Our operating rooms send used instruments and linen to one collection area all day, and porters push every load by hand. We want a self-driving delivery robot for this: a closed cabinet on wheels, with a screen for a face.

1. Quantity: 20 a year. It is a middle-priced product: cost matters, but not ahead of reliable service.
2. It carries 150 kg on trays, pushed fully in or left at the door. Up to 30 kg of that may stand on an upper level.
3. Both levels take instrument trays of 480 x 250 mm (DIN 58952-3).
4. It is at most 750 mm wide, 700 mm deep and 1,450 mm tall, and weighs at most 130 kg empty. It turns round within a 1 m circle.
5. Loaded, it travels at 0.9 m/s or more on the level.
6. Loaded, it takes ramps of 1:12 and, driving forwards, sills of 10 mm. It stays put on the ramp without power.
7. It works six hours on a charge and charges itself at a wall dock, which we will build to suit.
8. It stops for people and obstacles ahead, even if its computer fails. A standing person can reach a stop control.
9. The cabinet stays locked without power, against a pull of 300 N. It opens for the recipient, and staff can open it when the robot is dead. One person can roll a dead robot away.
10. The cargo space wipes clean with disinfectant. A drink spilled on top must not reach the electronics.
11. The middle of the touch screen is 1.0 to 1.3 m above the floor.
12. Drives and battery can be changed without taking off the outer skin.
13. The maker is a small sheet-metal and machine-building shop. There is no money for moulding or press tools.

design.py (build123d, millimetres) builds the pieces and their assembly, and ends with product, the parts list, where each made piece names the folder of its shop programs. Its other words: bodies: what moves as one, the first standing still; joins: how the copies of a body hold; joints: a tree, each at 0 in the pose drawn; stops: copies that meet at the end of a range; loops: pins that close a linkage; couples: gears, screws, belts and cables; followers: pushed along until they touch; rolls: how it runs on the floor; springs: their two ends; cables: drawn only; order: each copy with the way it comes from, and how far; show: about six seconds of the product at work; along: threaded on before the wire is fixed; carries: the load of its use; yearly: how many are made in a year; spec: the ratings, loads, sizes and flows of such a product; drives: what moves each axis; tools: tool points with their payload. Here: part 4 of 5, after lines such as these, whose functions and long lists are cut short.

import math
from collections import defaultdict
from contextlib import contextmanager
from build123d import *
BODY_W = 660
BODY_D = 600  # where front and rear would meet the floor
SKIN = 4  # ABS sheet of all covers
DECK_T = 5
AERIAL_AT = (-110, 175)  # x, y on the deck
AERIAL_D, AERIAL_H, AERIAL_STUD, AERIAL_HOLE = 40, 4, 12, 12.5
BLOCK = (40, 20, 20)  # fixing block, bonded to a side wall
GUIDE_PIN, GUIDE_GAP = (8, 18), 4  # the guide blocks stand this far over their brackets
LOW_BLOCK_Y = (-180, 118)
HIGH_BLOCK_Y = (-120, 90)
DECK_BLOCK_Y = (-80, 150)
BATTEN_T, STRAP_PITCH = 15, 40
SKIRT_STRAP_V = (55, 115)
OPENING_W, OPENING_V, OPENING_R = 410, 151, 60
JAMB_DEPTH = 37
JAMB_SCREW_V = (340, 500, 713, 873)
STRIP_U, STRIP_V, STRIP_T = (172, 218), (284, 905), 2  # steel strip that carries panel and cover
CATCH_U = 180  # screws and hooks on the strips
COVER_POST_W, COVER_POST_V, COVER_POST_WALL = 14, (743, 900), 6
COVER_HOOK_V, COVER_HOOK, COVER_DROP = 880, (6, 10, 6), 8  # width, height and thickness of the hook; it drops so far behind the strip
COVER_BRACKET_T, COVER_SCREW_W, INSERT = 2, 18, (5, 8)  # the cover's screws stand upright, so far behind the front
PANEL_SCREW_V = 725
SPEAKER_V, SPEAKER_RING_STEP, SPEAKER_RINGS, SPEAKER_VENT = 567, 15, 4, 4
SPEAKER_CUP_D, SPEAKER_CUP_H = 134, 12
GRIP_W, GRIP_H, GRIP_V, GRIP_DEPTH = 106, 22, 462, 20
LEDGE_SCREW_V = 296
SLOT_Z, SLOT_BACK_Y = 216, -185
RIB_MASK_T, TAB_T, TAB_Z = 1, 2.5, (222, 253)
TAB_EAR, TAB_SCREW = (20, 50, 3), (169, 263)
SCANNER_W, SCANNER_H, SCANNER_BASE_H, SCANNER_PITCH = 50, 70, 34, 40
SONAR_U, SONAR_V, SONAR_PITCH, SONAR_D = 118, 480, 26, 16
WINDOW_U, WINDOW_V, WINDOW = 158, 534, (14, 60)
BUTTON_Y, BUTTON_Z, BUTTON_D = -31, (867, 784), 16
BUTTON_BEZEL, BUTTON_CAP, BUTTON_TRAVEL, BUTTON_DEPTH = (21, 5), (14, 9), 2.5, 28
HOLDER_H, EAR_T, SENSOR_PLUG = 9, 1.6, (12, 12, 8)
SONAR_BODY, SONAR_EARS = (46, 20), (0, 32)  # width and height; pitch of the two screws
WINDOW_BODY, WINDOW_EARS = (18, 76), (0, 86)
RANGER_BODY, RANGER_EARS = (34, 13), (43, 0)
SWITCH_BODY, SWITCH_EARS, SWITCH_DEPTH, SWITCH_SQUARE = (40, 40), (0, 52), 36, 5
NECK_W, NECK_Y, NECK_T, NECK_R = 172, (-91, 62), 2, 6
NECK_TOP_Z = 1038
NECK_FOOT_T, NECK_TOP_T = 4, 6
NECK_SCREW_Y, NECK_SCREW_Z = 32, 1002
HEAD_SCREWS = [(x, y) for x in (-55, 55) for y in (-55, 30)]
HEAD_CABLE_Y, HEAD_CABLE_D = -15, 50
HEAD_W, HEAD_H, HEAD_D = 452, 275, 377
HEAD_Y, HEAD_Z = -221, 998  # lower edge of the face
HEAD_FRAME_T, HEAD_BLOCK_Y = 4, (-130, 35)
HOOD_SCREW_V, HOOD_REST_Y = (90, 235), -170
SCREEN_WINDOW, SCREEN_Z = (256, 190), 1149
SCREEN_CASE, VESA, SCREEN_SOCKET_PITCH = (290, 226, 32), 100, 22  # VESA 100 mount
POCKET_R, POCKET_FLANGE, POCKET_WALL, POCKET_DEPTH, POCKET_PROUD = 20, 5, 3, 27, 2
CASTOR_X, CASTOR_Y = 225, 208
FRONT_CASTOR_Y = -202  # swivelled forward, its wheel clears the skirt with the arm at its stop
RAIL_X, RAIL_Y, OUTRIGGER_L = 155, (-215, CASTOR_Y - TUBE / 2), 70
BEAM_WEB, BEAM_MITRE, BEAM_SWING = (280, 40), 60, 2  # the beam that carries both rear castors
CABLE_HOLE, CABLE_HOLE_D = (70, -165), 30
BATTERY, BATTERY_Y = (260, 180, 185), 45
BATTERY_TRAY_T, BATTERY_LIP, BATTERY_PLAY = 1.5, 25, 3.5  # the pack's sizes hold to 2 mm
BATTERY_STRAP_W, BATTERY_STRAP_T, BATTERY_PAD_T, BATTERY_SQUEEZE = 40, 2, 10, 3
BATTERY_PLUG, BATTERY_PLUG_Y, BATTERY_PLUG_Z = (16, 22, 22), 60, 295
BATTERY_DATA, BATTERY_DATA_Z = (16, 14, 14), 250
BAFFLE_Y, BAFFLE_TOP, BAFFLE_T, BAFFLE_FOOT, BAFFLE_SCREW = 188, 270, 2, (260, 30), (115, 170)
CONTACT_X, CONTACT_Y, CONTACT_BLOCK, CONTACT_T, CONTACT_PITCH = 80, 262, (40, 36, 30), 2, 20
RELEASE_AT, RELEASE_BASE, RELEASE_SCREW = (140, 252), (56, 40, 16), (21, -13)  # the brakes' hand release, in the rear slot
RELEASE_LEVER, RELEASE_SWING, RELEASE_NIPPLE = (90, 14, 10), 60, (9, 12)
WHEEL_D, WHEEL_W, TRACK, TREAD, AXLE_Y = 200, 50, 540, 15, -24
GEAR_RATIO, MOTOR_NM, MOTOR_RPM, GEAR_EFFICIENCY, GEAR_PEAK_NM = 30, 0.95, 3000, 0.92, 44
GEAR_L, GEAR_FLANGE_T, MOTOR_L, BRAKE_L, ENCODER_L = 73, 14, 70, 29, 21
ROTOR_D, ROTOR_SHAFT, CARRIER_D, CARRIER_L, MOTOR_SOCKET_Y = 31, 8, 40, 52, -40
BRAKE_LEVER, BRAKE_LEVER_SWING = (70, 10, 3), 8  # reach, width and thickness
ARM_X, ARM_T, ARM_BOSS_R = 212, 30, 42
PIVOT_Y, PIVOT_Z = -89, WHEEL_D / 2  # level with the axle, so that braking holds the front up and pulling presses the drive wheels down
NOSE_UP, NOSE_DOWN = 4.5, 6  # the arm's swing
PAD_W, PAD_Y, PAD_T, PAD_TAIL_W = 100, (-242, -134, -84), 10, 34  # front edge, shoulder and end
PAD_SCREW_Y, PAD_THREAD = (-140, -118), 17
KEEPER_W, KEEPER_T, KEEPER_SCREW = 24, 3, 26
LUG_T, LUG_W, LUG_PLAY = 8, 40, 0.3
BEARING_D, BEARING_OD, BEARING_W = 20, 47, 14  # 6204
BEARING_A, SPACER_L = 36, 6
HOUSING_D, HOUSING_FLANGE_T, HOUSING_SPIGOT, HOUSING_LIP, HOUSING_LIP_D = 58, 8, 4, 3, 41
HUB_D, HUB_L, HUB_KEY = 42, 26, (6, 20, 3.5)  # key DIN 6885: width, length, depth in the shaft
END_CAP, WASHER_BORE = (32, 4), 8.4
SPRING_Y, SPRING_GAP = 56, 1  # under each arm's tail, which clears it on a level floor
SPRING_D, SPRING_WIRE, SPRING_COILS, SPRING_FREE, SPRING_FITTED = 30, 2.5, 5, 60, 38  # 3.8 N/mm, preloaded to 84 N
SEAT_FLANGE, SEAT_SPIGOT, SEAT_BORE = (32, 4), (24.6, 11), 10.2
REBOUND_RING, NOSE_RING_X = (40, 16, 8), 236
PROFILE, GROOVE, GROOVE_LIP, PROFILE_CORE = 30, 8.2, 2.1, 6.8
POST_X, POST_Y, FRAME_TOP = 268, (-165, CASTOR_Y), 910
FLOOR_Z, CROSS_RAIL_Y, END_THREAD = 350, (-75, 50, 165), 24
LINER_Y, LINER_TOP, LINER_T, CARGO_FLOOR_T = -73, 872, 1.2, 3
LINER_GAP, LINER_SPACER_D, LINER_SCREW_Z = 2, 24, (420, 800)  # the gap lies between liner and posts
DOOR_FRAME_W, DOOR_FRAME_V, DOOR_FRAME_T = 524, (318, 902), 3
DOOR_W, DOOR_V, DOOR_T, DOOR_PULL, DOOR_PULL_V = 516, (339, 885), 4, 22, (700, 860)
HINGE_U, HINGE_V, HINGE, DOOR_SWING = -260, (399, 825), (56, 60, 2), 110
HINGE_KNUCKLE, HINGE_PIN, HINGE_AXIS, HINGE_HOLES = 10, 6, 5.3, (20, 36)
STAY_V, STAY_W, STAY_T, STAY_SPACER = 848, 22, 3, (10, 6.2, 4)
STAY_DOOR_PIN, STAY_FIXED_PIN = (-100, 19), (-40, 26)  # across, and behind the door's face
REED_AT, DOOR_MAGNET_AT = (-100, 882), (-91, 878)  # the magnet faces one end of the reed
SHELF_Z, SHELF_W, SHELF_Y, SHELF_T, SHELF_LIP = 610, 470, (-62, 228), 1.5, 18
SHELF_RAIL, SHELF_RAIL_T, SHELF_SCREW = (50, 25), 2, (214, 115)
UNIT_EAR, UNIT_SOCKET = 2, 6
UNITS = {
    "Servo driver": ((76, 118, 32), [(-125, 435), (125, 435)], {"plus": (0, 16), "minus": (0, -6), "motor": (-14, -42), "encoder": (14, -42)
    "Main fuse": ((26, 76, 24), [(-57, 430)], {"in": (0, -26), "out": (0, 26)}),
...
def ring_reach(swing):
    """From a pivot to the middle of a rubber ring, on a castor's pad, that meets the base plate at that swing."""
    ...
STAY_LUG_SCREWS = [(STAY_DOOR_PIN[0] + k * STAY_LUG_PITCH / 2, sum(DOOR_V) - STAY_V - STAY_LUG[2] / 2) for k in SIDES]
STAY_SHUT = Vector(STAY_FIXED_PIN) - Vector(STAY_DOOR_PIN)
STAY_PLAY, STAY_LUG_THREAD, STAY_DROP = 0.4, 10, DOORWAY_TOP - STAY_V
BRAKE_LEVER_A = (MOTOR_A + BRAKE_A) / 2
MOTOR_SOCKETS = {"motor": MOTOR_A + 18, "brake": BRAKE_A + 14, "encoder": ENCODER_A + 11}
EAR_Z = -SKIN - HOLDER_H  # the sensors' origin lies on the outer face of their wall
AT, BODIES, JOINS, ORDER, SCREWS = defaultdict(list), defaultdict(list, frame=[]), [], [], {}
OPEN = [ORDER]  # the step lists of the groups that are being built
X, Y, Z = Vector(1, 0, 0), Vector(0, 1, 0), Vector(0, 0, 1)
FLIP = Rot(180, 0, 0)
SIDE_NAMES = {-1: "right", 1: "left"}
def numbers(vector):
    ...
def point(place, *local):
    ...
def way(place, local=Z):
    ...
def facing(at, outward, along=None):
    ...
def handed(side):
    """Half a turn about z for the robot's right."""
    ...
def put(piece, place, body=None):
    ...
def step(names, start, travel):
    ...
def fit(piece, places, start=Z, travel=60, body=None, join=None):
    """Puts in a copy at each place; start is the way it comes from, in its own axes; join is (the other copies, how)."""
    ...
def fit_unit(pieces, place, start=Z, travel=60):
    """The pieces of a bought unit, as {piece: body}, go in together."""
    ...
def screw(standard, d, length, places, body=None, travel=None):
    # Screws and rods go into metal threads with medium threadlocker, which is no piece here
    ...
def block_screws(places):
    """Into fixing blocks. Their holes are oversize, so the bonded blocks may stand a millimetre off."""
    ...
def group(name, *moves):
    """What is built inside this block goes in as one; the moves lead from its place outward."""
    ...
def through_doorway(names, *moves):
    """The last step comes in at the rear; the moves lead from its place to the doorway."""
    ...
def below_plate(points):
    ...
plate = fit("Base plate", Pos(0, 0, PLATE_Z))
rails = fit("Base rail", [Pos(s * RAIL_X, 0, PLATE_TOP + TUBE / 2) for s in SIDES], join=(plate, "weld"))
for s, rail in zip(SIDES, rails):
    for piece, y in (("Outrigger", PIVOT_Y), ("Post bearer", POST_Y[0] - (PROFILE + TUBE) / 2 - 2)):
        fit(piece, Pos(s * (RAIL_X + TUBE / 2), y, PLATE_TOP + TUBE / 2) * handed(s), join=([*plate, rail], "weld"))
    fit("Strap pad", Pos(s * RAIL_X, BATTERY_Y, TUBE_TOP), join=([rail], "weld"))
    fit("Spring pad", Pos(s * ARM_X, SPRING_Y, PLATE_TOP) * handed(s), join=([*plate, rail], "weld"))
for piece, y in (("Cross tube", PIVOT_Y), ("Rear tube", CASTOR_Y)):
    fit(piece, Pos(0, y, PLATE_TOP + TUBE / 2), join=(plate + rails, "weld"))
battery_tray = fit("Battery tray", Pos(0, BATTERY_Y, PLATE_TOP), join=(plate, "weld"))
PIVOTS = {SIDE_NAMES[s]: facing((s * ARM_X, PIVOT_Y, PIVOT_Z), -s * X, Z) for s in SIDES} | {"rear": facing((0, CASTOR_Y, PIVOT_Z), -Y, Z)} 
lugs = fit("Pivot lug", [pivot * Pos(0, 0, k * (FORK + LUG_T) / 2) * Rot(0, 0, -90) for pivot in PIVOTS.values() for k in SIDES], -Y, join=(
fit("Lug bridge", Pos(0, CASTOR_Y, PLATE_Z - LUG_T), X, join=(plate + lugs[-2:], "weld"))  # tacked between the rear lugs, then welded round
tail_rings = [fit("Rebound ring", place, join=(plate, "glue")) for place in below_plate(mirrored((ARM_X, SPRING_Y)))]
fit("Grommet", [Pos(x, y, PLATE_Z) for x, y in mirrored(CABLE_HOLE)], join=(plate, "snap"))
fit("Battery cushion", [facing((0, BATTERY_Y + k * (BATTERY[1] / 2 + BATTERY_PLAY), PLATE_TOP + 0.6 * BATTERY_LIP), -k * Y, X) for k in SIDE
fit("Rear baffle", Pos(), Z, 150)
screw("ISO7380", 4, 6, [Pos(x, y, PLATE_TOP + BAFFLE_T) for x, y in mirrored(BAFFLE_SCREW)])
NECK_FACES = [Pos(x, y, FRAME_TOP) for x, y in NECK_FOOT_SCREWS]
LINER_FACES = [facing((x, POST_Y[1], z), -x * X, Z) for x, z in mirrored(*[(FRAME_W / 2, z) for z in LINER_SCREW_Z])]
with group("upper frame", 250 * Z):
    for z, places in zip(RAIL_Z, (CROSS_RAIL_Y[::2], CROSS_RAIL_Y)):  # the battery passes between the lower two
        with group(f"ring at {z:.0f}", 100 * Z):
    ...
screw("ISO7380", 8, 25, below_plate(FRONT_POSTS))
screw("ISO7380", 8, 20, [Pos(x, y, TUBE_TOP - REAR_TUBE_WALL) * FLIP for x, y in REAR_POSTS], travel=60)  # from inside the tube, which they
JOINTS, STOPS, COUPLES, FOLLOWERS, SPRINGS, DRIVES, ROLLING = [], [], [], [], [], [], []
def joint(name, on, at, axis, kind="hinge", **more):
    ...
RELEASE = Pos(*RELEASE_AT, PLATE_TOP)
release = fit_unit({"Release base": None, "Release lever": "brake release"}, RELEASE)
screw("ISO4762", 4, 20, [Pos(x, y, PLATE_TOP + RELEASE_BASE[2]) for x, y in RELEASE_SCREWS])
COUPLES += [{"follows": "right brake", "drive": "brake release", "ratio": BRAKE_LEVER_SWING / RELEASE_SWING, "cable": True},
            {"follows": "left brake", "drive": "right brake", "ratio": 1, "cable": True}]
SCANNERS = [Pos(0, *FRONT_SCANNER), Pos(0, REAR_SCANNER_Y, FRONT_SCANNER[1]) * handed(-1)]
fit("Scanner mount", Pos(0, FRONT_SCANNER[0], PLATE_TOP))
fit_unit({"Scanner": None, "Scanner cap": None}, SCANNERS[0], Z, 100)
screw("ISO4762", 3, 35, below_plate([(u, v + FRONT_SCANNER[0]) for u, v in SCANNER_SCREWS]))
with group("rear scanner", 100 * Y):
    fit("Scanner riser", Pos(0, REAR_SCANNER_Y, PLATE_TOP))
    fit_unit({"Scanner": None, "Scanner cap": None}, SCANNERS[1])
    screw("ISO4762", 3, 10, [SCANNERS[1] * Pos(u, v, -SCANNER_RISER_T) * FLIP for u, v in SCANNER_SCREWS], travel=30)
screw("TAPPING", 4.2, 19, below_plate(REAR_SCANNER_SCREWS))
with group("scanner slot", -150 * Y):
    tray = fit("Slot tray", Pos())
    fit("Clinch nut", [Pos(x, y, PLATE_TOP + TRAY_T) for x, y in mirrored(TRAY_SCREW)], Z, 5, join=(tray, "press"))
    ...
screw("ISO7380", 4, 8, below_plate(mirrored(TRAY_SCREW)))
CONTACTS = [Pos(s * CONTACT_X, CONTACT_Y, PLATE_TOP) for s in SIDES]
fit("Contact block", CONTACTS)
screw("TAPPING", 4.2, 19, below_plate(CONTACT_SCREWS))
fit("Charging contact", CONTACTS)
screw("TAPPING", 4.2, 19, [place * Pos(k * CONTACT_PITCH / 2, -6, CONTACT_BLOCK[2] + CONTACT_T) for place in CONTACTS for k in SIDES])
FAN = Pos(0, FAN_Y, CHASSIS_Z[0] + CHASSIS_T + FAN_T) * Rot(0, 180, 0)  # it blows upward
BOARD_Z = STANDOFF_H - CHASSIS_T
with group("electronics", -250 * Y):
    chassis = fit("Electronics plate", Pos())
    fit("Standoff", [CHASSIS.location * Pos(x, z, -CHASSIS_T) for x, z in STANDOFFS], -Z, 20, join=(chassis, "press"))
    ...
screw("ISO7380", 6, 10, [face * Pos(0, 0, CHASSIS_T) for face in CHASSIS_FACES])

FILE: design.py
# Neck
with group("neck", 60 * Z):
    neck = fit("Neck", Pos())
    fit("Clinch nut", [facing((s * (NECK_W / 2 - NECK_T), NECK_SCREW_Y, NECK_SCREW_Z), -s * X) for s in SIDES], Z, 5, join=(neck, "press"))
    neck_foot = fit("Neck foot", Pos(0, 0, FRAME_TOP), -Z, join=(neck, "weld"))
    fit("Neck back", facing((0, NECK_Y[1], 0), -Y, X), -Z, join=(neck + neck_foot, "weld"))
    neck_top = fit("Neck top", Pos(0, 0, NECK_TOP_Z), join=(neck, "weld"))
    fit("Neck grommet", Pos(0, HEAD_CABLE_Y, NECK_TOP_Z), join=(neck_top, "snap"))
screw("ISO7380", 6, 10, [face * Pos(0, 0, NECK_FOOT_T) for face in NECK_FACES])


# Shell: bonded on the bench, filled and painted as one, then fitted out
def mount_sensors(kind, faces, wall):
    """Each is screwed into its holder first, so that its nose finds the window as the holder is bonded."""
    holder, pitch = {"Sonar": ("Sonar holder", SONAR_EARS), "Window sensor": ("Window holder", WINDOW_EARS), "Ranger": ("Ranger holder", RANGER_EARS), "Main switch": ("Switch holder", SWITCH_EARS)}[kind]
    for face in faces:
        with group(f"{kind.lower()} unit {len(AT[kind]) + 1}", 180 * way(face, -Z)):
            fit(holder, face * Pos(0, 0, -SKIN), join=(wall, "glue"))
            parts = [put(kind, face)]
            if kind == "Sonar":
                parts += [put("Sonar can", face * Pos(u, v, EAR_Z + 2)) for u, v in ears((SONAR_PITCH, 0))]
            if kind == "Main switch":
                parts.append(put("Switch spindle", face, "main switch"))
            step(parts, way(face, -Z), 60)
            screw("TAPPING", 2.9, 9.5, [face * Pos(u, v, EAR_Z - EAR_T) * FLIP for u, v in ears(pitch)], travel=60)


def blocks(plane, width, places, wall, piece="Fixing block"):
    """Blocks on the inside of two side walls that stand on a plane, at these distances along it."""
    return fit(piece, [plane.location * Pos(s * (width / 2 - SKIN), v) * handed(-s) for s in SIDES for v in places], X, 50, join=(wall, "glue"))


AERIAL = DECK.location * Pos(AERIAL_AT[0], along_deck(AERIAL_AT[1]))
REED = REAR.location * Pos(*REED_AT, -SKIN) * FLIP
with group("shell", 1100 * Z):
    shell = fit("Body shell", Pos())
    for piece, heights in (("Seam strap", SKIRT_STRAP_V), ("Door batten", DOOR_STRAP_V)):
        fit(piece, [REAR.location * Pos(0, v, -SKIN) for v in heights], -Z, join=(shell, "glue"))
    sill = fit("Sill", FRONT.location, -Z, join=(shell, "glue"))
    fit("Jamb", [on_front(s * OPENING_W / 2, JAMB_MID) * handed(s) for s in SIDES], -Z, join=(shell + sill, "glue"))
    blocks(Plane.XY.offset(PLATE_TOP), BODY_W, LOW_BLOCK_Y, shell)
    blocks(Plane.XY.offset(FRAME_TOP - PROFILE + GUIDE_GAP), BODY_W, HIGH_BLOCK_Y, shell, "Guide block")
    rests = blocks(UNDER_DECK.offset(-BLOCK[2]), BODY_W, [along_deck(y) for y in DECK_BLOCK_Y], shell)
    deck = fit("Deck", DECK.location, join=(shell + rests, "glue"))
    fit("Ledge", FRONT.location)
    for s in SIDES:
        with group(f"{SIDE_NAMES[s]} strip", -40 * FRONT.z_dir):
            strip = fit("Panel strip", on_front(0, 0, JAMB_DEPTH + STRIP_T / 2) * Rot(0, 90 - 90 * s, 0))
            fit("Clinch nut", on_front(s * CATCH_U, PANEL_SCREW_V, JAMB_DEPTH + STRIP_T) * FLIP, Z, 5, join=(strip, "press"))
    screw("TAPPING", 4.2, 16, [on_front(u, v, JAMB_DEPTH + STRIP_T) * FLIP for u, v in mirrored((CATCH_U, LEDGE_SCREW_V), *[(OPENING_W / 2, v) for v in JAMB_SCREW_V])])
    mount_sensors("Ranger", FRONT_RANGERS + SIDE_RANGERS, shell)
    mount_sensors("Sonar", SIDE_SONARS, shell)
    mount_sensors("Window sensor", SIDE_WINDOWS, shell)
    mount_sensors("Main switch", [MAIN_SWITCH], shell)
    fit("Switch lever", MAIN_SWITCH, body="main switch", join=(["Switch spindle-1"], "press"))
    joint("main switch", "frame", MAIN_SWITCH.position, -X, range=[0, 90], holds_by=["Switch spindle-1", "Main switch-1"])
    for colour, face in zip(("Blue", "Green"), BUTTONS):
        fit_unit({f"{colour} button": None, f"{colour} button cap": f"{colour.lower()} button"}, face)
        fit(f"{colour} button nut", face * Pos(0, 0, -SKIN) * FLIP)
        joint(f"{colour.lower()} button", "frame", face.position, X, "slide", range=[0, BUTTON_TRAVEL])
    fit("Reed switch", REED, join=(shell, "glue"))
    fit("Aerial", AERIAL)
    fit("Aerial nut", AERIAL * Pos(0, 0, -DECK_T) * FLIP)
block_screws(below_plate(LOW_BLOCK_SCREWS))
fit("Neck seal", DECK.location, Z, 150, join=(deck, "glue"))
fit("Cover seal", DECK.location, join=(deck, "glue"))
fit("Neck cover", Pos(), DECK.y_dir, 100)
screw("ISO7380", 4, 6, [facing((s * (NECK_W / 2 + NECK_T), NECK_SCREW_Y, NECK_SCREW_Z), s * X) for s in SIDES])
fit("Scanner tab", Pos(0, 0, TAB_Z[0]), -Y, 150)
screw("ISO7380", 4, 8, facing((TAB_SCREW[0], SLOT_BACK_Y - TAB_EAR[2], TAB_SCREW[1]), -Y))


# Running gear. The body stands on three pins, one in each drive's rocker and one in the rear castors' beam, so a sill under one wheel unloads no other.
def castor(x, y, body):
    k = len(AT["Castor plate"]) + 1
    top, swivel, wheel = Pos(x, y, CASTOR_H), f"swivel {k}", f"castor wheel {k}"
    trailing = top * Rot(0, 0, -90)
    *_, tread = step([put("Castor plate", top, body), put("Castor fork", trailing, swivel), put("Castor wheel", trailing, wheel)], -Z, 60)
    screw("ISO4762", 8, 12, [top * Pos(u, v, -CASTOR_PT) * FLIP for u, v in corners(CASTOR_HX, CASTOR_HY)], body)
    joint(swivel, body, top.position, Z)
    joint(wheel, swivel, (x, y + CASTOR_OFF, CASTOR_D / 2), X)
    ROLLING.append([wheel, tread])


def bushes(pivot, seat, body):
    fit("Pivot bush", [pivot * turn * Pos(0, 0, ARM_T / 2) for turn in (Pos(), FLIP)], body=body, join=(seat, "press"))


def pin(name):
    face = PIVOTS[name] * Pos(0, 0, FORK / 2 + LUG_T)
    with group(f"{name} pin", 70 * way(face)):
        fit("Pivot pin", face)
        fit("Pin keeper", face, X, 30)
    screw("ISO7380", 6, 10, face * Pos(KEEPER_SCREW, 0, KEEPER_T))


joint("castor beam", "frame", PIVOTS["rear"].position, Y, range=[-BEAM_SWING, BEAM_SWING])  # off 0 only where the floor is uneven
with group("rear castors", -200 * Z):
    beam = fit("Castor beam", Pos(0, CASTOR_Y, CASTOR_H), body="castor beam")
    bushes(PIVOTS["rear"], fit("Beam web", PIVOTS["rear"] * Rot(0, 0, -90), -Y, body="castor beam", join=(beam, "weld")), "castor beam")
    for s in SIDES:
        bump = fit("Rebound ring", Pos(s * ring_reach(BEAM_SWING), CASTOR_Y, CASTOR_H + PAD_T), body="castor beam", join=(beam, "glue"))
        STOPS.append({"joint": "castor beam", "at": -s * BEAM_SWING, "between": bump + plate})
        castor(s * CASTOR_X, CASTOR_Y, "castor beam")
pin("rear")

# A drive goes in and out from below as one module, with its wheel and castor, and with the shell on: the robot stands on trestles 250 high,
# the leads and the brake wire are unhooked, and the spring's shoulder screw and the pin's keeper are undone. Wheel and gear motor are changed on the bench.
for s, tail_ring in zip(SIDES, tail_rings):
    side = SIDE_NAMES[s]
    arm, wheel, rotor, brake, seat = (f"{side} {part}" for part in ("arm", "wheel", "rotor", "brake", "seat"))
    axle = facing((s * GEAR_X, AXLE_Y, AXLE_Z), s * X, Y)
    joint(arm, "frame", PIVOTS[side].position, X, range=[-NOSE_UP, NOSE_DOWN])  # off 0 only where the floor is uneven
    with group(f"{side} drive", -250 * Z):
        fit("Bearing housing", axle, body=arm)
        with group(f"{side} shaft", -110 * s * X):
            shaft = fit("Wheel shaft", axle, body=wheel)
            for a in (BEARING_A, BEARING_A + BEARING_W + SPACER_L):
                inner, _ = fit_unit({"Bearing inner ring": wheel, "Bearing outer ring": arm}, axle * Pos(0, 0, a), Z, 80)
                JOINS.append([inner, *shaft, "press"])
                fit("Inner spacer", axle * Pos(0, 0, a + BEARING_W), body=wheel)
                if a == BEARING_A:
                    fit("Outer spacer", axle * Pos(0, 0, a + BEARING_W), body=arm)
        fit("Bore circlip", axle * Pos(0, 0, BEARING_A - BORE_CLIP_T), -Z, body=arm)
        with group(f"{side} swing arm", -60 * s * X):
            swing_arm = fit("Swing arm", facing((s * ARM_X, AXLE_Y, AXLE_Z), X, Y), body=arm)
            bushes(PIVOTS[side], swing_arm, arm)
        _, output, stator, armature, coil, lever, _ = fit_unit(
            {"Gearbox": arm, "Gearbox output": wheel, "Motor stator": arm, "Motor rotor": rotor, "Brake": arm, "Brake lever": brake, "Encoder": arm}, axle, -Z)
        screw("ISO4762", 5, 50, [axle * Pos(u, v, ARM_T + HOUSING_FLANGE_T) for u, v in FLANGE_BOLTS], arm)
        pad = step([put("Castor pad", Pos(s * ARM_X, 0, ARM_TOP + PAD_T / 2) * Rot(0, 90 - 90 * s, 0), arm)], Z, 60)
        screw("ISO7380", 8, 25, [Pos(s * ARM_X, y, ARM_TOP + PAD_T) for y in PAD_SCREW_Y], arm)
        nose_ring = fit("Rebound ring", Pos(s * NOSE_RING_X, PIVOT_Y - ring_reach(NOSE_UP), ARM_TOP + PAD_T), body=arm, join=(pad, "glue"))
        castor(s * CASTOR_X, FRONT_CASTOR_Y, arm)
        fit("Wheel key", axle * facing((BEARING_D / 2 - HUB_KEY[2], 0, KEY_A), X, Z), body=wheel)
        _, tread = fit_unit({"Wheel centre": wheel, "Wheel tread": wheel}, axle, Z, 80)
        fit("End cap", axle * Pos(0, 0, HUB_A + HUB_L), body=wheel)
        fit("Wheel bolt", axle * Pos(0, 0, HUB_A + HUB_L + END_CAP[1]), body=wheel)
    pin(side)
    # The preloaded spring meets the tail as soon as the body leans forward, and holds it back with 12 N m; on a level floor it takes no load off the drive wheel.
    top, foot = (Pos(s * ARM_X, SPRING_Y, SEAT_Z - SEAT_FLANGE[1] - down) for down in (0, SPRING_FITTED))
    with group(f"{side} spring", -150 * Z):
        fit("Shoulder screw", Pos(s * ARM_X, SPRING_Y, PLATE_TOP) * FLIP)
        fit("Spring seat", foot * Pos(0, 0, -SEAT_FLANGE[1]), Z, 130)
        spring = fit("Pitch spring", foot, Z, 130, seat)
        slider = fit("Spring seat", top * Pos(0, 0, SEAT_FLANGE[1]) * FLIP, -Z, 100, seat)
        fit("Spring sleeve", top * Pos(0, 0, SEAT_FLANGE[1]), Z, 100)
    joint(seat, "frame", top.position, -Z, "slide", range=[0, SEAT_TRAVEL])
    joint(wheel, arm, (s * TRACK / 2, AXLE_Y, AXLE_Z), X)
    joint(rotor, arm, point(axle, 0, 0, -GEAR_L), X)
    joint(brake, arm, point(axle, 0, 0, BRAKE_LEVER_A), s * Z, range=[0, BRAKE_LEVER_SWING], holds_by=[lever, coil])
    STOPS += [{"joint": arm, "at": NOSE_DOWN, "between": tail_ring + swing_arm}, {"joint": arm, "at": -NOSE_UP, "between": nose_ring + plate}]
    SPRINGS.append({"copy": spring[0], "from": [seat, numbers(top.position)], "to": ["frame", numbers(foot.position)]})
    FOLLOWERS.append({"joint": seat, "between": slider + swing_arm, "toward": -1})
    COUPLES.append({"follows": rotor, "drive": wheel, "ratio": GEAR_RATIO, "between": [armature, output], "unit": True})
    DRIVES.append({"joint": wheel, "by": [stator, armature], "rated": round(MOTOR_NM * GEAR_RATIO * GEAR_EFFICIENCY), "peak": GEAR_PEAK_NM, "speed": MOTOR_RPM * 6 / GEAR_RATIO, "brake": True})
    ROLLING.append([wheel, tread])

# The battery goes in and out at the rear, with the liner drawn out on the slack of the latch's lead and then unplugged
through_doorway(fit("Battery", Pos(0, BATTERY_Y, PLATE_TOP + BATTERY_TRAY_T)), 220 * Z)
with group("battery strap", 190 * Z, BODY_D * Y):
    strap = fit("Battery strap", Pos(0, BATTERY_Y, STRAP_Z))
    fit("Battery pad", Pos(0, BATTERY_Y, BATTERY_TOP + BATTERY_PAD_T - BATTERY_SQUEEZE), -Z, 160, join=(strap, "glue"))
    fit("Battery cushion", [facing((s * (BATTERY[0] / 2 + BATTERY_PLAY), BATTERY_Y, (STRAP_Z + BATTERY_TOP) / 2), -s * X, Z) for s in SIDES], join=(strap, "glue"))
screw("ISO4762", 6, 10, [Pos(s * RAIL_X, BATTERY_Y, STRAP_Z + BATTERY_STRAP_T) for s in SIDES], travel=200)

# Cargo space and door
HINGES = [DOOR * Pos(HINGE_U, v) for v in HINGE_V]
LOCK = DOOR * Pos(*LOCK_AT)
LATCH_SOCKET = facing((LATCH_LEAD.X, LINER_Y + LINER_T, LATCH_LEAD.Z), -Y, -Z)
LATCH_PLUG = LATCH_SOCKET * Pos(0, 0, SOCKET_FACE - M12_REACH)
SHELF = Pos(0, sum(SHELF_Y) / 2, SHELF_Z)
STAY = DOOR * Pos(0, sum(DOOR_V) - STAY_V) * Rot(-90, 0, 0)
with group("liner", 400 * Y):  # its clinch nuts are the hardened grade, for stainless sheet
    liner = fit("Liner wall", Pos())
    lids = fit("Cargo floor", Pos(0, 0, FLOOR_Z), -Z, join=(liner, "weld")) + fit("Liner roof", Pos(0, 0, LINER_TOP), join=(liner, "weld"))
    fit("Liner spacer", LINER_FACES, -Z, join=(liner, "weld"))
    for s in SIDES:
        with group(f"{SIDE_NAMES[s]} shelf rail", -60 * s * X):
            rail = fit("Shelf rail", SHELF * handed(s) * Pos(LINER_W / 2 - LINER_T, 0), join=(liner, "weld"))
            fit("Clinch nut", [SHELF * Pos(s * SHELF_SCREW[0], k * SHELF_SCREW[1], -SHELF_RAIL_T) * FLIP for k in SIDES], Z, 5, join=(rail, "press"))
    lintel = fit("Stay bar", STAY * Pos(0, STAY_FIXED_PIN[1], -STAY_DROP), -Y, 80, join=(liner, "weld"))
    frame = fit("Door frame", REAR.location, join=(liner + lids + lintel, "weld"))
    packers = fit("Hinge packer", HINGES, join=(frame, "weld"))
    fit("Latch plate", LATCH * Plane.YZ.location, -Z, 100, join=(liner + frame, "weld"))
    fit("Door gasket", REAR.location * Pos(0, 0, DOOR_FRAME_T), join=(frame, "glue"))
    OPEN[-1].append({"put": [put("Latch socket", LATCH_SOCKET)], "path": [numbers(move) for move in (30 * Y, -100 * X, BODY_D * Y)]})
    fit("Latch socket nut", LATCH_SOCKET * Pos(0, 0, LINER_T), Z, 20)
    fit("Latch plug", LATCH_PLUG, Z, 20)
    # The striker goes in latched, and is riveted to the door from outside once that hangs.
    latch, bolt, pawl, striker = step([put("Latch body", LATCH), put("Latch bolt", LATCH * Pos(BOLT_X, 0), "bolt"), put("Latch pawl", LATCH, "latch"), put("Striker", LATCH * Pos(BOLT_X, 0), "door")], -X, 100)
    screw("ISO7380", 6, 25, [facing(point(LATCH, -LATCH_T, *at), -X) for at in LATCH_SCREWS], travel=100)
JOINS += [[lids[0], f"Cross rail-{k}", "rests"] for k in (1, 2)]
screw("ISO7380", 6, 10, [face * Pos(0, 0, LINER_GAP + LINER_T) for face in LINER_FACES], travel=100)
screw("TAPPING", 4.2, 19, [REAR.location * Pos(u, v, DOOR_FRAME_T) for u, v in mirrored(*[(STRAP_PITCH / 2, v) for v in DOOR_STRAP_V])])
fit("Shelf", SHELF, Y, 400)
screw("ISO7380", 4, 6, [SHELF * Pos(x, y, SHELF_T) for x, y in corners(2 * SHELF_SCREW[0], 2 * SHELF_SCREW[1])], travel=100)


def stay_pin(piece, at, drop, screw_length, body=None):
    """A spacer that the stay runs on, under a washer and a screw."""
    place = STAY * Pos(*at)
    spacer = fit(piece, place * Pos(0, 0, -drop), body=body)
    fit("Stay washer", place * Pos(0, 0, STAY_SPACER[2]), body=body)
    screw("ISO7380", 6, screw_length, place * Pos(0, 0, STAY_SPACER[2] + 1.6), body)
    return spacer


with group("stay", -60 * REAR.y_dir, BODY_D * Y):
    fit("Stay lug", STAY * Pos(STAY_DOOR_PIN[0], DOOR_T), body="door")
    stay = fit("Door stay", STAY * Pos(*STAY_DOOR_PIN, (STAY_SPACER[2] - STAY_T) / 2) * Rot(0, 0, X.get_signed_angle(STAY_SHUT, Z)), body="stay")
    stay_pin("Stay spacer", STAY_DOOR_PIN, 0, 12, "door")
stay_stop = stay_pin("Stay pillar", STAY_FIXED_PIN, STAY_DROP, 25)
with group("door", 60 * REAR.z_dir):
    door = fit("Door", DOOR, body="door")
    barrel = put("Lock barrel", LOCK, "door")
    step([barrel], REAR.z_dir, 30)
    fit("Lock nut", LOCK, -Z, body="door")
    plug = fit("Lock plug", LOCK * Rot(0, 0, -90), -Z, body="lock")
    fit("Magnet 12x3", REAR.location * Pos(*DOOR_MAGNET_AT, DOOR_FACE - DOOR_T) * FLIP, body="door", join=(door, "glue"))
screw("ISO7380", 4, 12, [DOOR * Pos(*at) for at in STAY_LUG_SCREWS], "door")

for place, packer in zip(HINGES, packers):  # riveted, so that no tool takes the shut door off
    leaves = fit_unit({"Hinge fixed leaf": None, "Hinge moving leaf": "door"}, place)
    for k, rivet, body, stack in zip(SIDES, ("Blind rivet 4x16", "Blind rivet 4x10"), (None, "door"), ([leaves[0], packer], [leaves[1], *door])):
        fit(rivet, [place * Pos(k * HINGE_HOLES[0], j * HINGE_HOLES[1] / 2, HINGE[2]) for j in SIDES], Z, 25, body, (stack, "stake"))
fit("Blind rivet 4x12", [DOOR * Pos(*at) for at in STRIKER_RIVETS], Z, 25, "door", ([*door, striker], "stake"))
joint("door", "frame", point(HINGES[0], 0, 0, HINGE_AXIS), REAR.y_dir, range=[0, DOOR_SWING], after={"latch": LATCH_TRAVEL}, holds_by=leaves[::-1])
joint("bolt", "frame", point(LATCH, BOLT_X, BOLT_Y, 0), -X, range=[0, BOLT_TURN])
joint("latch", "frame", point(LATCH, BOLT_X, PAWL_Y, 0), -REAR.y_dir, "slide", range=[0, LATCH_TRAVEL])
joint("lock", "door", LOCK.position, REAR.z_dir, range=[0, 90], holds_by=[*plug, barrel])  # its cam pushes the pawl down, and opens the door without power; its key is no piece here
joint("stay", "door", point(STAY, *STAY_DOOR_PIN), REAR.y_dir)
LOOPS = [{"between": ["stay", "frame"], "type": "slot", "at": numbers(point(STAY, *STAY_FIXED_PIN)), "axis": numbers(REAR.y_dir), "along": numbers(way(STAY, STAY_SHUT.normalized()))}]
STOPS.append({"joint": "door", "at": DOOR_SWING, "between": stay + stay_stop})
FOLLOWERS += [{"joint": "bolt", "between": [bolt, striker], "toward": 1}, {"joint": "latch", "between": [pawl, *plug], "pushed": True}]
DRIVES.append({"joint": "latch", "by": [latch, pawl], "rated": LATCH_PULL, "peak": LATCH_PULL, "speed": 4 * LATCH_TRAVEL})

# Front panel and cover
SPEAKER_CUP = on_front(0, SPEAKER_V, JAMB_DEPTH) * Rot(0, 180, 0)
SPEAKER = SPEAKER_CUP * Pos(0, 0, SPEAKER_CUP_H + 2) * FLIP  # its tags point up
with group("front panel", 26 * FRONT.y_dir, 150 * FRONT.z_dir):
    panel = fit("Teal panel", on_front(0, 0, PANEL_W_DEPTH))
    fit("Grip cup", on_front(0, GRIP_V, PANEL_W_DEPTH), -Z, join=(panel, "glue"))
    fit("Speaker cup", SPEAKER_CUP, join=(panel, "glue"))
    fit_unit(dict.fromkeys(("Speaker frame", "Speaker magnet", "Speaker cone", "Speaker tags")), SPEAKER, -Z)
    screw("TAPPING", 4.2, 9.5, [SPEAKER * Pos(u, v) * FLIP for u, v in corners(SPEAKER_PITCH, SPEAKER_PITCH)])
    mount_sensors("Sonar", PANEL_SONARS, panel)
    mount_sensors("Window sensor", PANEL_WINDOWS, panel)
fit("Cover bracket", [on_front(s * CATCH_U, 0) for s in SIDES])
screw("ISO7380", 4, 10, [on_front(u, v, PANEL_W_DEPTH - COVER_BRACKET_T) for u, v in mirrored((CATCH_U, PANEL_SCREW_V))])
POST_FEET = [on_front(s * CATCH_U, COVER_POST_V[0], COVER_SCREW_W) * Rot(90, 0, 0) for s in SIDES]
with group("upper cover", COVER_DROP * FRONT.y_dir, 80 * FRONT.z_dir):
    cover = fit("Upper cover", FRONT.location)
    for s, foot in zip(SIDES, POST_FEET):
        post = fit("Cover post", on_front(s * CATCH_U, 0), -Z, join=(cover, "glue"))
        fit("Insert M4", foot, Z, 15, join=(post, "press"))
screw("ISO7380", 4, 10, [foot * Pos(0, 0, COVER_BRACKET_T) for foot in POST_FEET], travel=70)  # a long key reaches them from below, between cover and panel

# Head
SCREEN = facing((0, HEAD_Y + SKIN, SCREEN_Z), -Y, X)
STOP = POCKET * Pos(0, 0, -POCKET_DEPTH)
fit("Head frame", Pos())
screw("ISO7380", 6, 10, [Pos(x, y, HEAD_FRAME_Z + HEAD_FRAME_T) for x, y in HEAD_SCREWS])
fit_unit({"Screen": None, "Screen glass": None}, SCREEN)
screw("ISO7380", 4, 10, [SCREEN * Pos(u, v, -SCREEN_CASE[2] - HEAD_FRAME_T) * FLIP for u, v in corners(VESA, VESA)])
with group("visor", -450 * Y):
    visor = fit("Visor", Pos())
    fit("Head floor", HEAD_FLOOR.location, -Z, join=(visor, "glue"))
    blocks(Plane.XY.offset(HEAD_FRAME_Z - BLOCK[2]), HEAD_W, HEAD_BLOCK_Y, visor)
    blocks(HEAD_BACK.offset(-SKIN - BLOCK[2]), HEAD_W, HOOD_SCREW_V, visor)
    blocks(HEAD_TOP.offset(-SKIN - BLOCK[2]), HEAD_W, [HOOD_REST_Y - HEAD_Y], visor)
block_screws([Pos(x, y, HEAD_FRAME_Z + HEAD_FRAME_T) for x, y in mirrored(*[(HEAD_BLOCK_X, y) for y in HEAD_BLOCK_Y])])
with group("stop button", -100 * X):
    fit("Stop pocket", POCKET, join=(visor, "glue"))
    fit_unit({"Stop body": None, "Stop head": "stop button"}, STOP)
    fit("Stop nut", STOP, -Z)
    fit("Stop contacts", STOP, -Z)
joint("stop button", "frame", point(STOP, 0, 0, STOP_RISE), X, "slide", range=[0, STOP_TRAVEL])
step([put("Hood", Pos())], HEAD_TOP.y_dir, 400)
block_screws([HEAD_BACK.location * Pos(u, v) for u, v in mirrored(*[(HEAD_BLOCK_X, v) for v in HOOD_SCREW_V])])

# ---- Harness
# Cables are tied to plate and frame every 100 mm, and the neck's notch has edge trim; neither is a piece here
CABLES, BEND = [], 4  # a bend's radius, in diameters
RED, DARK, GREY, BLUE, YELLOW, ORANGE = (f"{colour} rubber" for colour in ("#b5231c", "black", "#8d9297", "#2456b0", "#e2bd1a", "#e07418"))
TOP_WAY_Z = FRAME_TOP + 12  # between frame and deck
REAR_WAY_Z = BAFFLE_TOP + 13
SENSOR_WAY = EAR_Z - EAR_T - 5  # behind the outer face


def cable(d, finish, *route, ends=("frame", "frame"), bend=BEND):
    """Straight runs between the corners of a route; its ends lie on those bodies."""
    route = [Vector(p) for p in route]
    runs = [(b - a).normalized() for a, b in zip(route, route[1:])]
    through = [[ends[0], route[0], runs[0]]]
    for corner, before, after in zip(route[1:], runs, runs[1:]):
        reach = bend * d * tan(before.get_angle(after) / 2)
        through += [["frame", corner - before * reach, before], ["frame", corner + after * reach, after]]
    through.append([ends[1], route[-1], runs[-1]])
    CABLES.append({"d": d, "finish": finish, "through": [[on, numbers(at), numbers(heading)] for on, at, heading in through]})


def lane(depth, *points):
    """Corners (x, z) that far in front of the electronics plate."""
    return [Vector(x, CHASSIS_Y - depth, z) for x, z in points]


def plug(unit, name, depth, copy=0, aside=0):
    """A socket of a unit or board, and the corner in front of it."""
    if unit in BOARDS:
        (_, (x, z), sockets), height = BOARDS[unit], BOARD_Z + BOARD_T + 3
    else:
        size, places, sockets = UNITS[unit]
        (x, z), height = places[copy], size[2] + UNIT_SOCKET
    at = (x + sockets[name][0] + aside, z + sockets[name][1])
    return lane(height, at) + lane(depth, at)


def link(d, finish, start, end, depth, *via):
    cable(d, finish, *plug(*start[:2], depth, *start[2:]), *lane(depth, *via), *plug(*end[:2], depth, *end[2:])[::-1])


def sensor(face, toward, *runs):
    """A sensor's socket on the side that looks most nearly that way, and corners that far out from it."""
    out = max((X, -X, Y, -Y), key=lambda side: way(face, side).dot(toward))
    return [point(face, *(out * (SENSOR_PLUG[0] / 2 + run) + Z * SENSOR_WAY)) for run in (0, *runs)]


# Battery, main switch and drives
POLE_X, POLE_Y, CHARGE_Y = BATTERY[0] / 2 + BATTERY_PLUG[0] / 2, BATTERY_Y - BATTERY_PLUG_Y, BATTERY_Y + BATTERY_PLUG_Y
for s, finish, unit in ((-1, RED, "Main fuse"), (1, DARK, "Minus bar")):
    socket, lead = plug(unit, "in", 56), point(CONTACTS[s > 0], 0, -CONTACT_BLOCK[1] / 2 - 6, CONTACT_BLOCK[2] + CONTACT_T)
    plan = [(s * POLE_X, POLE_Y), (s * (POLE_X + 30), POLE_Y), (s * (POLE_X + 30), CROSS_RAIL_Y[0]), (socket[1].X, CROSS_RAIL_Y[0]), (socket[1].X, socket[1].Y)]
    cable(6, finish, *[(x, y, BATTERY_PLUG_Z) for x, y in plan], *socket[::-1])
    plan = [(lead.X, lead.Y), (s * (POLE_X + 30), CHARGE_Y + 50), (s * (POLE_X + 30), CHARGE_Y), (s * POLE_X, CHARGE_Y)]
    cable(4, finish, lead, *[(x, y, BATTERY_PLUG_Z) for x, y in plan])
data = Vector(-POLE_X, POLE_Y, BATTERY_DATA_Z)
socket = plug("Control board", "battery", 30)
cable(4, BLUE, data, (-212, data.Y, data.Z), *lane(30, (-212, data.Z), (-212, socket[0].Z)), *socket[::-1])
SWITCH_WAY_X = 17 - FRAME_W / 2
for u, socket, depth, high, low in ((8, plug("Main fuse", "out", 68), 68, 522, 268), (-8, plug("Contactor", "in", 80), 56, 508, 282)):
    terminal = point(MAIN_SWITCH, u, 0, -SKIN - SWITCH_DEPTH)
    cable(6, RED, *socket, (socket[1].X, socket[1].Y, high), *lane(depth, (SWITCH_WAY_X, high), (SWITCH_WAY_X, low)), (SWITCH_WAY_X, terminal.Y, low), (SWITCH_WAY_X, terminal.Y, terminal.Z), terminal)
for k, s in enumerate(SIDES):
    side, hole, start = SIDE_NAMES[s], Vector(s * CABLE_HOLE[0], CABLE_HOLE[1]), AXLE_Y + MOTOR_SOCKET_Y
    link(5, RED, ("Contactor", "out", 0, 5 * s), ("Servo driver", "plus", k), 90, *[(45, 451)] * k)
    link(5, DARK, ("Minus bar", "ab"[k]), ("Servo driver", "minus", k), 60 if s > 0 else 98)
    for name, d, finish, shift in (("motor", 7, ORANGE, (5 * s, 0)), ("encoder", 5, GREY, (-4 * s, -7)), ("brake", 4, DARK, (-4 * s, 5))):
        x, rise = s * (GEAR_X + MOTOR_SOCKETS[name]), hole + shift
        route = [(x, start, AXLE_Z), (x, start - 30, AXLE_Z), rise + Z * AXLE_Z, rise + Z * (230 if name == "motor" else 250)]
        if name == "brake":
            socket = plug("Control board", f"brake {side}", 48)
            route += lane(48, (s * 176, 330), (s * 176, 736))
        else:
            socket = plug("Servo driver", name, CHASSIS_Y - rise.Y, k)
            route.append(socket[1] - 45 * Z)
        cable(d, finish, *route, *socket[::-1], ends=(f"{side} arm", "frame"))
link(4, BLUE, ("Servo driver", "bus", 0), ("Control board", "can right"), 62)
link(4, BLUE, ("Servo driver", "bus", 1), ("Control board", "can left"), 71, (46, 530), (46, 604), (-65, 604))

# One Bowden cable lifts both brakes: its sheath pushes the right lever, and its wire pulls the left one
nipple = point(RELEASE, 0, 0, -RELEASE_NIPPLE[1])
right, left = (Vector(s * (GEAR_X + BRAKE_LEVER_A), AXLE_Y + BRAKE_LEVER[0], AXLE_Z) for s in SIDES)
cable(5, DARK, nipple, nipple - 80 * Z, right + (0, 130, -40), right + (-90, 70, 0), right - 90 * X, right - BRAKE_LEVER[1] / 2 * X, ends=("brake release", "right brake"), bend=10)
cable(2, "stainless steel", right, left, ends=("right brake", "left brake"))

# Branch fuse, regulator, the power board's branches, and the computer
cable(5, RED, *plug("Contactor", "in", 72, 0, -6), *plug("Branch fuse", "in", 52)[::-1])
link(4, RED, ("Branch fuse", "out", 0, -4), ("Regulator", "plus"), 54)
link(3, RED, ("Branch fuse", "out", 0, 4), ("Precharge resistor", "in"), 46)
link(3, RED, ("Precharge resistor", "out"), ("Contactor", "out"), 62)
link(4, DARK, ("Minus bar", "c"), ("Regulator", "minus"), 53, (57, 490), (-70, 490))
for k, finish in zip(SIDES, (RED, DARK)):
    link(4, finish, ("Regulator", "out", 0, 2.5 * k), ("Power board", "supply", 0, 2.5 * k), 54)
link(4, RED, ("Power board", "converter"), ("Converter", "in"), 54, (-20, 620), (70, 620))
link(3, RED, ("Power board", "relay"), ("Safety relay", "supply"), 61)
link(4, RED, ("Power board", "control"), ("Control board", "supply"), 34)
link(4, RED, ("Converter", "a"), ("Computer", "supply"), 65)
link(4, GREY, ("Computer", "usb"), ("Control board", "usb"), 65)
for u, d, finish, unit, depth, x, rise in ((-7, 4, RED, "Power board", 40, -188, 0), (7, 5, BLUE, "Computer", 69, 188, 0), (0, 5, YELLOW, "Safety relay", 78, 200, 21)):
    front, rear = (point(place, k * u, SCANNER_W / 2, 14) for place, k in zip(SCANNERS, (1, -1)))
    socket, back = plug(unit, "front", depth), front + (42 + rise / 3) * Y
    cable(d, finish, *socket, *lane(depth, (x, socket[0].Z - 50), (x, 270 + rise)), (math.copysign(100, x), back.Y, back.Z + rise), back, front)
    socket, x, z = plug(unit, "rear", depth), x + math.copysign(12, x), REAR_WAY_Z + rise
    cable(d, finish, *socket, *lane(depth, (x, socket[0].Z - 40), (x, z)), (x, rear.Y - 22, z), (rear.X, rear.Y - 22, z), rear - 22 * Y, rear)
stud = point(AERIAL, 0, 0, -DECK_T - 6)
cable(3, DARK, *plug("Computer", "aerial", 61), *lane(61, (134, TOP_WAY_Z)), (134, 100, TOP_WAY_Z), (stud.X, stud.Y, TOP_WAY_Z), stud)


# Through the neck to screen and stop button
def to_head(x, depth, z):
    return [*lane(depth, (x, TOP_WAY_Z)), (x, HEAD_CABLE_Y, TOP_WAY_Z), (x, HEAD_CABLE_Y, z)]


for k, (d, finish, socket) in enumerate(((6, DARK, plug("Computer", "video", 73)), (4, GREY, plug("Computer", "touch", 73)), (4, RED, plug("Converter", "b", 86) + lane(86, (86, 850))))):
    end = point(SCREEN, (k - 1) * SCREEN_SOCKET_PITCH, 0, -SCREEN_CASE[2] - 8)
    cable(d, finish, *socket, *to_head(2 + 7 * k, CHASSIS_Y - socket[1].Y, SCREEN_Z), end + 30 * Y, end)
for k, (u, v) in enumerate(sorted(corners(STOP_BLOCK_W, STOP_BLOCK_L - 12), key=lambda at: at[1])):
    end, corner = (point(STOP, u, v + run, 8 - STOP_DEEP) for run in (0, 2 * v + 4 * k))
    cable(2, YELLOW, *plug("Safety relay", "stop", 72, 0, 3 * k - 4.5), *to_head(3 * k - 14, 72, corner.Z), corner, end)

# Safety relay, buttons, door, fan and speaker
for name in ("coil", "mirror"):
    link(3, YELLOW, ("Safety relay", name), ("Contactor", name), 61)
link(4, YELLOW, ("Safety relay", "right"), ("Servo driver", "stop", 0), 77, (-139, 628))
link(4, YELLOW, ("Safety relay", "left"), ("Servo driver", "stop", 1), 65)
link(3, YELLOW, ("Safety relay", "state"), ("Control board", "relay"), 61, (-26, 770))
link(3, YELLOW, ("Safety relay", "field"), ("Control board", "field"), 61)
end, z = point(RELEASE, RELEASE_BASE[0] / 2, RELEASE_SCREW[1], RELEASE_BASE[2] / 2), REAR_WAY_Z + 21
cable(3, YELLOW, *plug("Safety relay", "release", 92), *lane(92, (222, 600), (222, z)), (222, end.Y, z), (222, end.Y, end.Z), end)
cable(4, GREY, LATCH_LEAD, point(LATCH_SOCKET, 0, 0, -SOCKET_TAIL))  # the latch's own lead, which ends in the socket
end, socket = point(LATCH_PLUG, PLUG_ARM, 0, PLUG_TURN), plug("Control board", "latch", 34)
cable(4, GREY, end, (end.X, end.Y, 375), *lane(34, (196, 375), (196, 878), (socket[0].X, 878)), *socket[::-1])  # it hangs in a loop, with slack for 500 mm of the liner's travel
for k, finish in zip(SIDES, (GREY, DARK)):
    reset = plug("Safety relay", "reset", 84 + k, 0, 1.25 * k) + lane(84 + k, (-170, 730 + 2 * k)) + lane(47 + 1.5 * k, (-236, 745 + 2 * k))
    start = plug("Control board", "button", 30 + k, 0, 1.25 * k) + lane(30 + k, (-110, 835 + k))
    for face, socket in zip(BUTTONS, (reset, start)):
        end, corner = (point(face, 0, 2 * k, -BUTTON_DEPTH - run) for run in (0, 22))
        cable(2, finish, *socket, (corner.X, socket[-1].Y, max(corner.Z, socket[-1].Z) + k), corner, end)
    end, corner = (point(REED, -3 * k, 0, run) for run in (7, 28))
    cable(2, finish, *plug("Control board", "door", 24 + k, 0, 1.25 * k), *lane(24 + k, (-60, 886 - k), (144 + k, 886 - k), (144 + k, TOP_WAY_Z)), (144 + k, 120, TOP_WAY_Z), corner + 40 * Z, corner, end)
fan = [point(FAN, 0, -FAN_S / 2 - run, FAN_WIRE) for run in (0, 14)]
cable(3, DARK, *fan, (-35, fan[1].Y, 370), *lane(22, (-35, 370), (-35, 610), (-20, 640), (-20, 725)), *plug("Control board", "fan", 22)[::-1])
for k, finish in zip(SIDES, (RED, DARK)):  # with a loop, so that the panel comes out before it is unplugged
    tag, loop = [point(SPEAKER, 3 * k, -SPEAKER_MAG / 2 - run, -SPEAKER_TRAY - 1.25) for run in (8, 30)], lane(98 + 2 * k, (3 * k, 830 + 3 * k), (-26 - 1.25 * k, 830 + 3 * k))
    cable(2, finish, *tag, *loop, *plug("Control board", "speaker", 98 + 2 * k, 0, -1.25 * k)[::-1])

# Sensor chains
cable(3, GREY, *plug("Control board", "panel", 92), *lane(92, (-95, 590), (-130, 590)), *sensor(PANEL_WINDOWS[0], Z, 150)[::-1])  # looped likewise
cable(3, GREY, *sensor(PANEL_SONARS[0], -Z, 40), *sensor(PANEL_SONARS[1], -Z, 40)[::-1])
for k, s in enumerate(SIDES):
    sonar, window, (front, rear) = SIDE_SONARS[k], SIDE_WINDOWS[k], SIDE_RANGERS[2 * k:2 * k + 2]
    cable(3, GREY, *sensor(PANEL_WINDOWS[k], -Z, WINDOW_V - SONAR_V - SENSOR_PLUG[0] / 2), *sensor(PANEL_SONARS[k], s * X))
    socket = plug("Control board", f"side {SIDE_NAMES[s]}", 40) + lane(40, ((-230, 735), (-80, 870))[k])
    end, z = sensor(sonar, Z)[0], socket[-1].Z
    cable(3, GREY, *socket, *lane(40, (end.X, z)), (end.X, end.Y, z), end)
    cable(3, GREY, *sensor(sonar, Y, 60), *sensor(window, -Y, 50)[::-1])
    cable(3, GREY, *sensor(window, -Z, 120), *sensor(rear, Z, 200)[::-1])
    cable(3, GREY, *sensor(rear, -Y, 35), (end.X, 20, 165), (end.X, -55, 165), *sensor(front, Y, 35)[::-1])
    cable(3, GREY, *sensor(front, -Y, 110), *sensor(FRONT_RANGERS[k], s * X, 97)[::-1])


# ---- The product
WHITE, TEAL, BLACK = "#eef3f8 paint", "#0a95b5 paint", "#14161a paint"
STEEL, STAINLESS, SHEET_ALU, BAR_ALU = "mild steel S235", "stainless steel 304", "aluminium 5052-H32", "aluminium 6061-T6"
MADE = {
    ("ABS", WHITE): ["Body shell", "Deck", "Sill", "Jamb", "Upper cover"],
    ("ABS", TEAL): ["Teal panel", "Visor", "Head floor", "Hood"],
    ("ABS", "white plastic"): ["Fixing block", "Seam strap", "Door batten"],
    ("ABS", "black plastic"): ["Rib mask"],
    ("PA12", TEAL): ["Ledge", "Grip cup", "Slot rib"],
    ("PA12", "#d9dee2 paint"): ["Stop pocket"],
    ("PA12", "black plastic"): ["Guide block", "Speaker cup", "Scanner tab", "Scanner mount", "Scanner riser", "Contact block", "Cover post", "Sonar holder", "Window holder", "Ranger holder", "Switch holder"],
    (STEEL, "dark grey paint"): ["Base plate", "Base rail", "Cross tube", "Rear tube", "Outrigger", "Post bearer", "Strap pad", "Spring pad", "Battery tray", "Pivot lug", "Lug bridge", "Castor beam", "Beam web"],
    (STEEL, BLACK): ["Neck", "Neck back", "Neck cover", "Neck foot", "Neck top"],
    (STEEL, "zinc steel"): ["Castor pad", "Pin keeper", "Spring sleeve", "Panel strip", "Cover bracket", "Battery strap", "Shell bracket"],
    ("spring steel", "zinc steel"): ["Pitch spring"],
    ("acetal (POM)", "black plastic"): ["Spring seat"],
    ("steel C45", "blackened steel"): ["Wheel shaft", "Pivot pin", "Inner spacer", "Outer spacer", "End cap"],
    (STAINLESS, "stainless steel"): ["Liner wall", "Cargo floor", "Liner roof", "Shelf rail", "Shelf", "Door frame", "Hinge packer", "Liner spacer",
                                     "Latch plate", "Stay bar", "Stay lug", "Door stay", "Fan guard"],
    (SHEET_ALU, TEAL): ["Slot tray"],
    (SHEET_ALU, WHITE): ["Door", "Rear baffle"],
    (SHEET_ALU, "aluminium"): ["Electronics plate", "Head frame"],
    (BAR_ALU, "aluminium"): ["Swing arm", "Bearing housing"],
    ("aluminium 6063-T6", "aluminium"): ["Post", "Rear post", "Side rail", "Cross rail"],
    ("copper", "nickel"): ["Charging contact"],
    ("foam", "black rubber"): ["Battery pad", "Battery cushion", "Door gasket"],
    ("rubber NBR", "black rubber"): ["Rebound ring"],
    ("rubber EPDM", "black rubber"): ["Neck seal", "Cover seal"],
    ("FR4", "green plastic"): ["Power board", "Control board"],
}


def threads(male, d, pitch, places, start, end):
    return [{"male": male, "d": d, "pitch": pitch, "from": [*at, start], "to": [*at, end]} for at in places]


MIDDLE = [(0, 0)]
# What is bought as a unit: its name, and for each of its pieces material, finish, grams and threads
BOUGHT = {
    "planetary gearbox 30:1 with brushless servo motor 24 V 300 W, spring brake 1 N m 9 W with release lever, and encoder": {
        "Gearbox": ("steel", "aluminium", 640, threads(False, 5, 0.8, FLANGE_BOLTS, 0, -GEAR_FLANGE_T)), "Gearbox output": ("steel", "steel", 460),
        "Motor stator": ("steel", "black paint", 950), "Motor rotor": ("steel", "steel", 330), "Brake": ("steel", "blackened steel", 400), "Brake lever": ("steel", "zinc steel", 60),
        "Encoder": ("PA6", "black plastic", 70)},
    "Bowden hand lever with detents at both ends, 20 mm of pull, with a safety switch": {"Release base": ("PA6", "black plastic", 60), "Release lever": ("PA6", "#d0182c plastic", 25)},
    "drive wheel 200 x 50, polyurethane on cast iron, bore 20 with keyway, 500 kg": {"Wheel centre": ("cast iron", "dark grey paint", 2400), "Wheel tread": ("TPU", "#6b6f73 rubber", 520)},
    "swivel castor, top plate 100 x 85, 100 x 32 polyurethane, height 123, trail 30, 150 kg": {
        "Castor plate": ("steel", "zinc steel", 295), "Castor fork": ("steel", "zinc steel", 304), "Castor wheel": ("PA6", "#6b6f73 plastic", 198)},
    "flanged sintered bush 16 x 22 x 16, flange 28 x 3": {"Pivot bush": ("sintered bronze", "bronze", 23.6)},
    "bore circlip DIN 472 47 x 1.75, groove 49.5 x 1.85": {"Bore circlip": ("spring steel", "blackened steel", 6.5)},
    "shoulder screw 10 x 100, M8, ISO 7379, 12.9": {
        "Shoulder screw": ("alloy steel 12.9", "blackened steel", 76, threads(True, SHOULDER_THREAD[0], 1.25, MIDDLE, -SHOULDER_NECK[1], -SHOULDER_THREAD[1]))},
    "parallel key DIN6885 A 6 x 6 x 20, steel C45": {"Wheel key": ("steel C45", "steel", 5.3)},
    "large washer ISO7093 M6, 18 x 1.6, stainless": {"Stay washer": (STAINLESS, "stainless steel", 2.8)},
    "thick washer DIN 7349 M4, 12 x 1.6, stainless": {"Block washer": (STAINLESS, "stainless steel", 1.2)},
    "round spacer for M6, 10 x 6.2 x 4, stainless": {"Stay spacer": (STAINLESS, "stainless steel", 1.5)},
    "round spacer for M6, 10 x 6.2 x 16, stainless": {"Stay pillar": (STAINLESS, "stainless steel", 6)},
    "stainless blind rivet 4 x 10, dome, grip 4.5 to 6.5": {"Blind rivet 4x10": (STAINLESS, "stainless steel", 1.5)},
    "stainless blind rivet 4 x 12, dome, grip 6.5 to 8.5": {"Blind rivet 4x12": (STAINLESS, "stainless steel", 1.7)},
    "stainless blind rivet 4 x 16, dome, grip 8.5 to 12": {"Blind rivet 4x16": (STAINLESS, "stainless steel", 2)},
    "T-slot nut for profile 30, slot 8, M6, with sprung ball, steel": {"Slot nut": ("steel", "zinc steel", 10, threads(False, SLOT_NUT_THREAD, 1, MIDDLE, SLOT_NUT_RIB, -SLOT_NUT_B))},
    "M12 panel socket, A-coded, 4 poles, 4 A, rear mount M16 x 1.5, IP67": {
        "Latch socket": ("brass", "nickel", 20, threads(True, SOCKET_THREAD, 1.5, MIDDLE, 0, SOCKET_FACE) + threads(False, M12, 1, MIDDLE, SOCKET_FACE, SOCKET_FACE - M12_REACH - 0.5)),
        "Latch socket nut": ("brass", "nickel", 2.8, threads(False, SOCKET_THREAD, 1.5, MIDDLE, 0, SOCKET_NUT[1]))},
    "M12 angled plug, A-coded, 4 poles, 4 A, with cable gland": {"Latch plug": ("PA6", "black plastic", 23, threads(True, M12, 1, MIDDLE, 0, M12_REACH))},
    "rubber grommet for a 30 mm hole, 30 x 24, 4 mm panel": {"Grommet": ("rubber", "black rubber", 5)},
    "rubber grommet for a 50 mm hole, 50 x 44, 6 mm panel": {"Neck grommet": ("rubber", "black rubber", 7)},
    "LiFePO4 battery pack 25.6 V 48 Ah, 60 A, with protection board, thermistor, switched charge port and CAN fuel gauge": {"Battery": ("ABS", "#27456e plastic", 12000)},
    "laser scanner 270 degrees, 10 m, 24 V 4 W, Ethernet, with two inputs that choose one of four stop fields, and switching outputs for field and fault": {
        "Scanner": ("PC", "black plastic", 115, threads(False, 3, 0.5, SCANNER_SCREWS, 0, 8)), "Scanner cap": ("PC", "#e0622a plastic", 15)},
    "ultrasonic sensor 40 kHz, 5 V 0.1 W, RS485": {"Sonar": ("ABS", "black plastic", 10), "Sonar can": ("aluminium", "aluminium", 2)},
    "optical obstacle sensor, 5 V 0.3 W, RS485": {"Window sensor": ("PC", "black plastic", 22)},
    "infrared range sensor, 5 V 0.2 W, RS485": {"Ranger": ("PC", "black plastic", 6)},
    "reed switch, normally open, 0.5 A": {"Reed switch": ("ABS", "black plastic", 3)},
    "battery isolator switch 48 V 63 A, with detents and lever": {
        "Main switch": ("PA6", "black plastic", 95), "Switch spindle": ("steel", "zinc steel", 11), "Switch lever": ("PA6", "#e4e2cf plastic", 9)},
    **{f"panel push button 16 mm, momentary, raised, {colour.lower()}, 3 A": {
        f"{colour} button": ("PA6", "black plastic", 8, threads(True, BUTTON_D, 1, MIDDLE, 0, -15)), f"{colour} button cap": ("PC", cap, 1.5),
        f"{colour} button nut": ("brass", "nickel", 2.4, threads(False, BUTTON_D, 1, MIDDLE, 0, 3))} for colour, cap in (("Blue", "#173a8c plastic"), ("Green", "#0f7a55 plastic"))},
    "emergency stop button 22 mm, low 40 mm head, twist release, 2 NC": {
        "Stop body": ("PA6", "chrome", 14, threads(True, STOP_D, 1.5, MIDDLE, -0.5, -13)), "Stop head": ("PA6", "#d0182c plastic", 14),
        "Stop nut": ("PA6", "black plastic", 4, threads(False, STOP_D, 1.5, MIDDLE, -STOP_PANEL, -STOP_PANEL - STOP_NUT_H)), "Stop contacts": ("PA6", "dark grey plastic", 28)},
    "Wi-Fi puck aerial, stud M12": {
        "Aerial": ("ABS", "dark grey plastic", 25, threads(True, AERIAL_STUD, 1, MIDDLE, 0, -DECK_T - 6)), "Aerial nut": ("brass", "nickel", 3, threads(False, AERIAL_STUD, 1, MIDDLE, 0, 3))},
    "open-frame touch screen 12 inch, 12 V 10 W, USB touch, VESA 100": {
        "Screen": ("steel", "black paint", 1500, threads(False, 4, 0.7, corners(VESA, VESA), -SCREEN_CASE[2], 9 - SCREEN_CASE[2])), "Screen glass": ("glass", "#f4f4fb plastic", 300)},
    "full-range loudspeaker 102 x 102 x 37, 8 ohm, 15 W": {
        "Speaker frame": ("steel", "zinc steel", 167), "Speaker magnet": ("ferrite", "dark grey plastic", 99), "Speaker cone": ("card", "black plastic", 5.2), "Speaker tags": ("brass", "tin", 0.5)},
    "axial fan 80 x 80 x 25, 24 V, 64 m3/h": {"Fan frame": ("PBT-GF30", "black plastic", 43.5), "Fan rotor": ("PBT-GF30", "black plastic", 30)},
    "cam lock 19 x 30 for a 4 mm door, cam 35": {
        "Lock barrel": ("zinc", "chrome", 28, threads(True, LOCK_D, 1, MIDDLE, 0, -LOCK_L)), "Lock plug": ("zinc", "chrome", 35),
        "Lock nut": ("steel", "zinc steel", 3.2, threads(False, LOCK_D, 1, MIDDLE, -LOCK_DOOR, -LOCK_DOOR - LOCK_NUT))},
    "electric rotary latch with loop striker, gear motor 24 V 8 W, opens under 200 N, holds 2000 N, locked without power, with bolt switch and hand release": {
        "Latch body": (STAINLESS, "stainless steel", 190), "Latch bolt": (STAINLESS, "stainless steel", 22), "Latch pawl": (STAINLESS, "stainless steel", 13), "Striker": (STAINLESS, "stainless steel", 53)},
    "torque hinge 60 x 56, 1.5 N m, stainless": {"Hinge fixed leaf": (STAINLESS, "stainless steel", 55), "Hinge moving leaf": (STAINLESS, "stainless steel", 36)},
    "servo driver 24 V, 20 A, 50 A peak, CAN, with brake chopper, quick-stop input, safe torque off and safe speed outputs": {"Servo driver": ("aluminium", "black paint", 380)},
    "bolt-down fuse 50 A 58 V in its holder": {"Main fuse": ("PA6", "#b3261e plastic", 55)},
    "blade fuse 10 A 58 V in its holder, with studs": {"Branch fuse": ("PA6", "#b3261e plastic", 35)},
    "aluminium-clad resistor 22 ohm 50 W": {"Precharge resistor": ("aluminium", "aluminium", 35)},
    "covered bus bar 100 A, four terminals": {"Minus bar": ("PA6", "black plastic", 90)},
    "DC contactor 80 A, coil 24 V 3 W with suppressor, with mirror contact": {"Contactor": ("PA6", "dark grey plastic", 320)},
    "programmable safety relay 24 V 3 W, 16 inputs to IEC 61131-2, 8 outputs with delay, feedback loop, manual or automatic reset for each input": {"Safety relay": ("PA6", "#e8c11c plastic", 280)},
    "DC converter 18 to 36 V in, 24 V out, 150 W": {"Regulator": ("aluminium", "aluminium", 380)},
    "DC converter 24 V to 12 V, 100 W, fused": {"Converter": ("aluminium", "aluminium", 330)},
    "fanless computer 12 V 25 W with Wi-Fi and inertial unit": {"Computer": ("aluminium", "dark grey paint", 900)},
}

STANDARD = {"Bearing inner ring": "BEARING 6204", "Bearing outer ring": "BEARING 6204", "Insert M4": f"INSERT M4x{INSERT[1]}", "Wheel bolt": "ISO4017 M8x16",
            "Clinch nut": "CLINCH M4", "Standoff": f"STANDOFF M3x{STANDOFF_H}", "Magnet 12x3": "MAGNET 12x3",
            **{name: f"{standard} {name.split()[-1]}" for name, (standard, _, _) in SCREWS.items()}}

PIECES = {name: {"folder": name.lower().replace(" ", "_"), "material": material, "finish": finish} for (material, finish), names in MADE.items() for name in names}
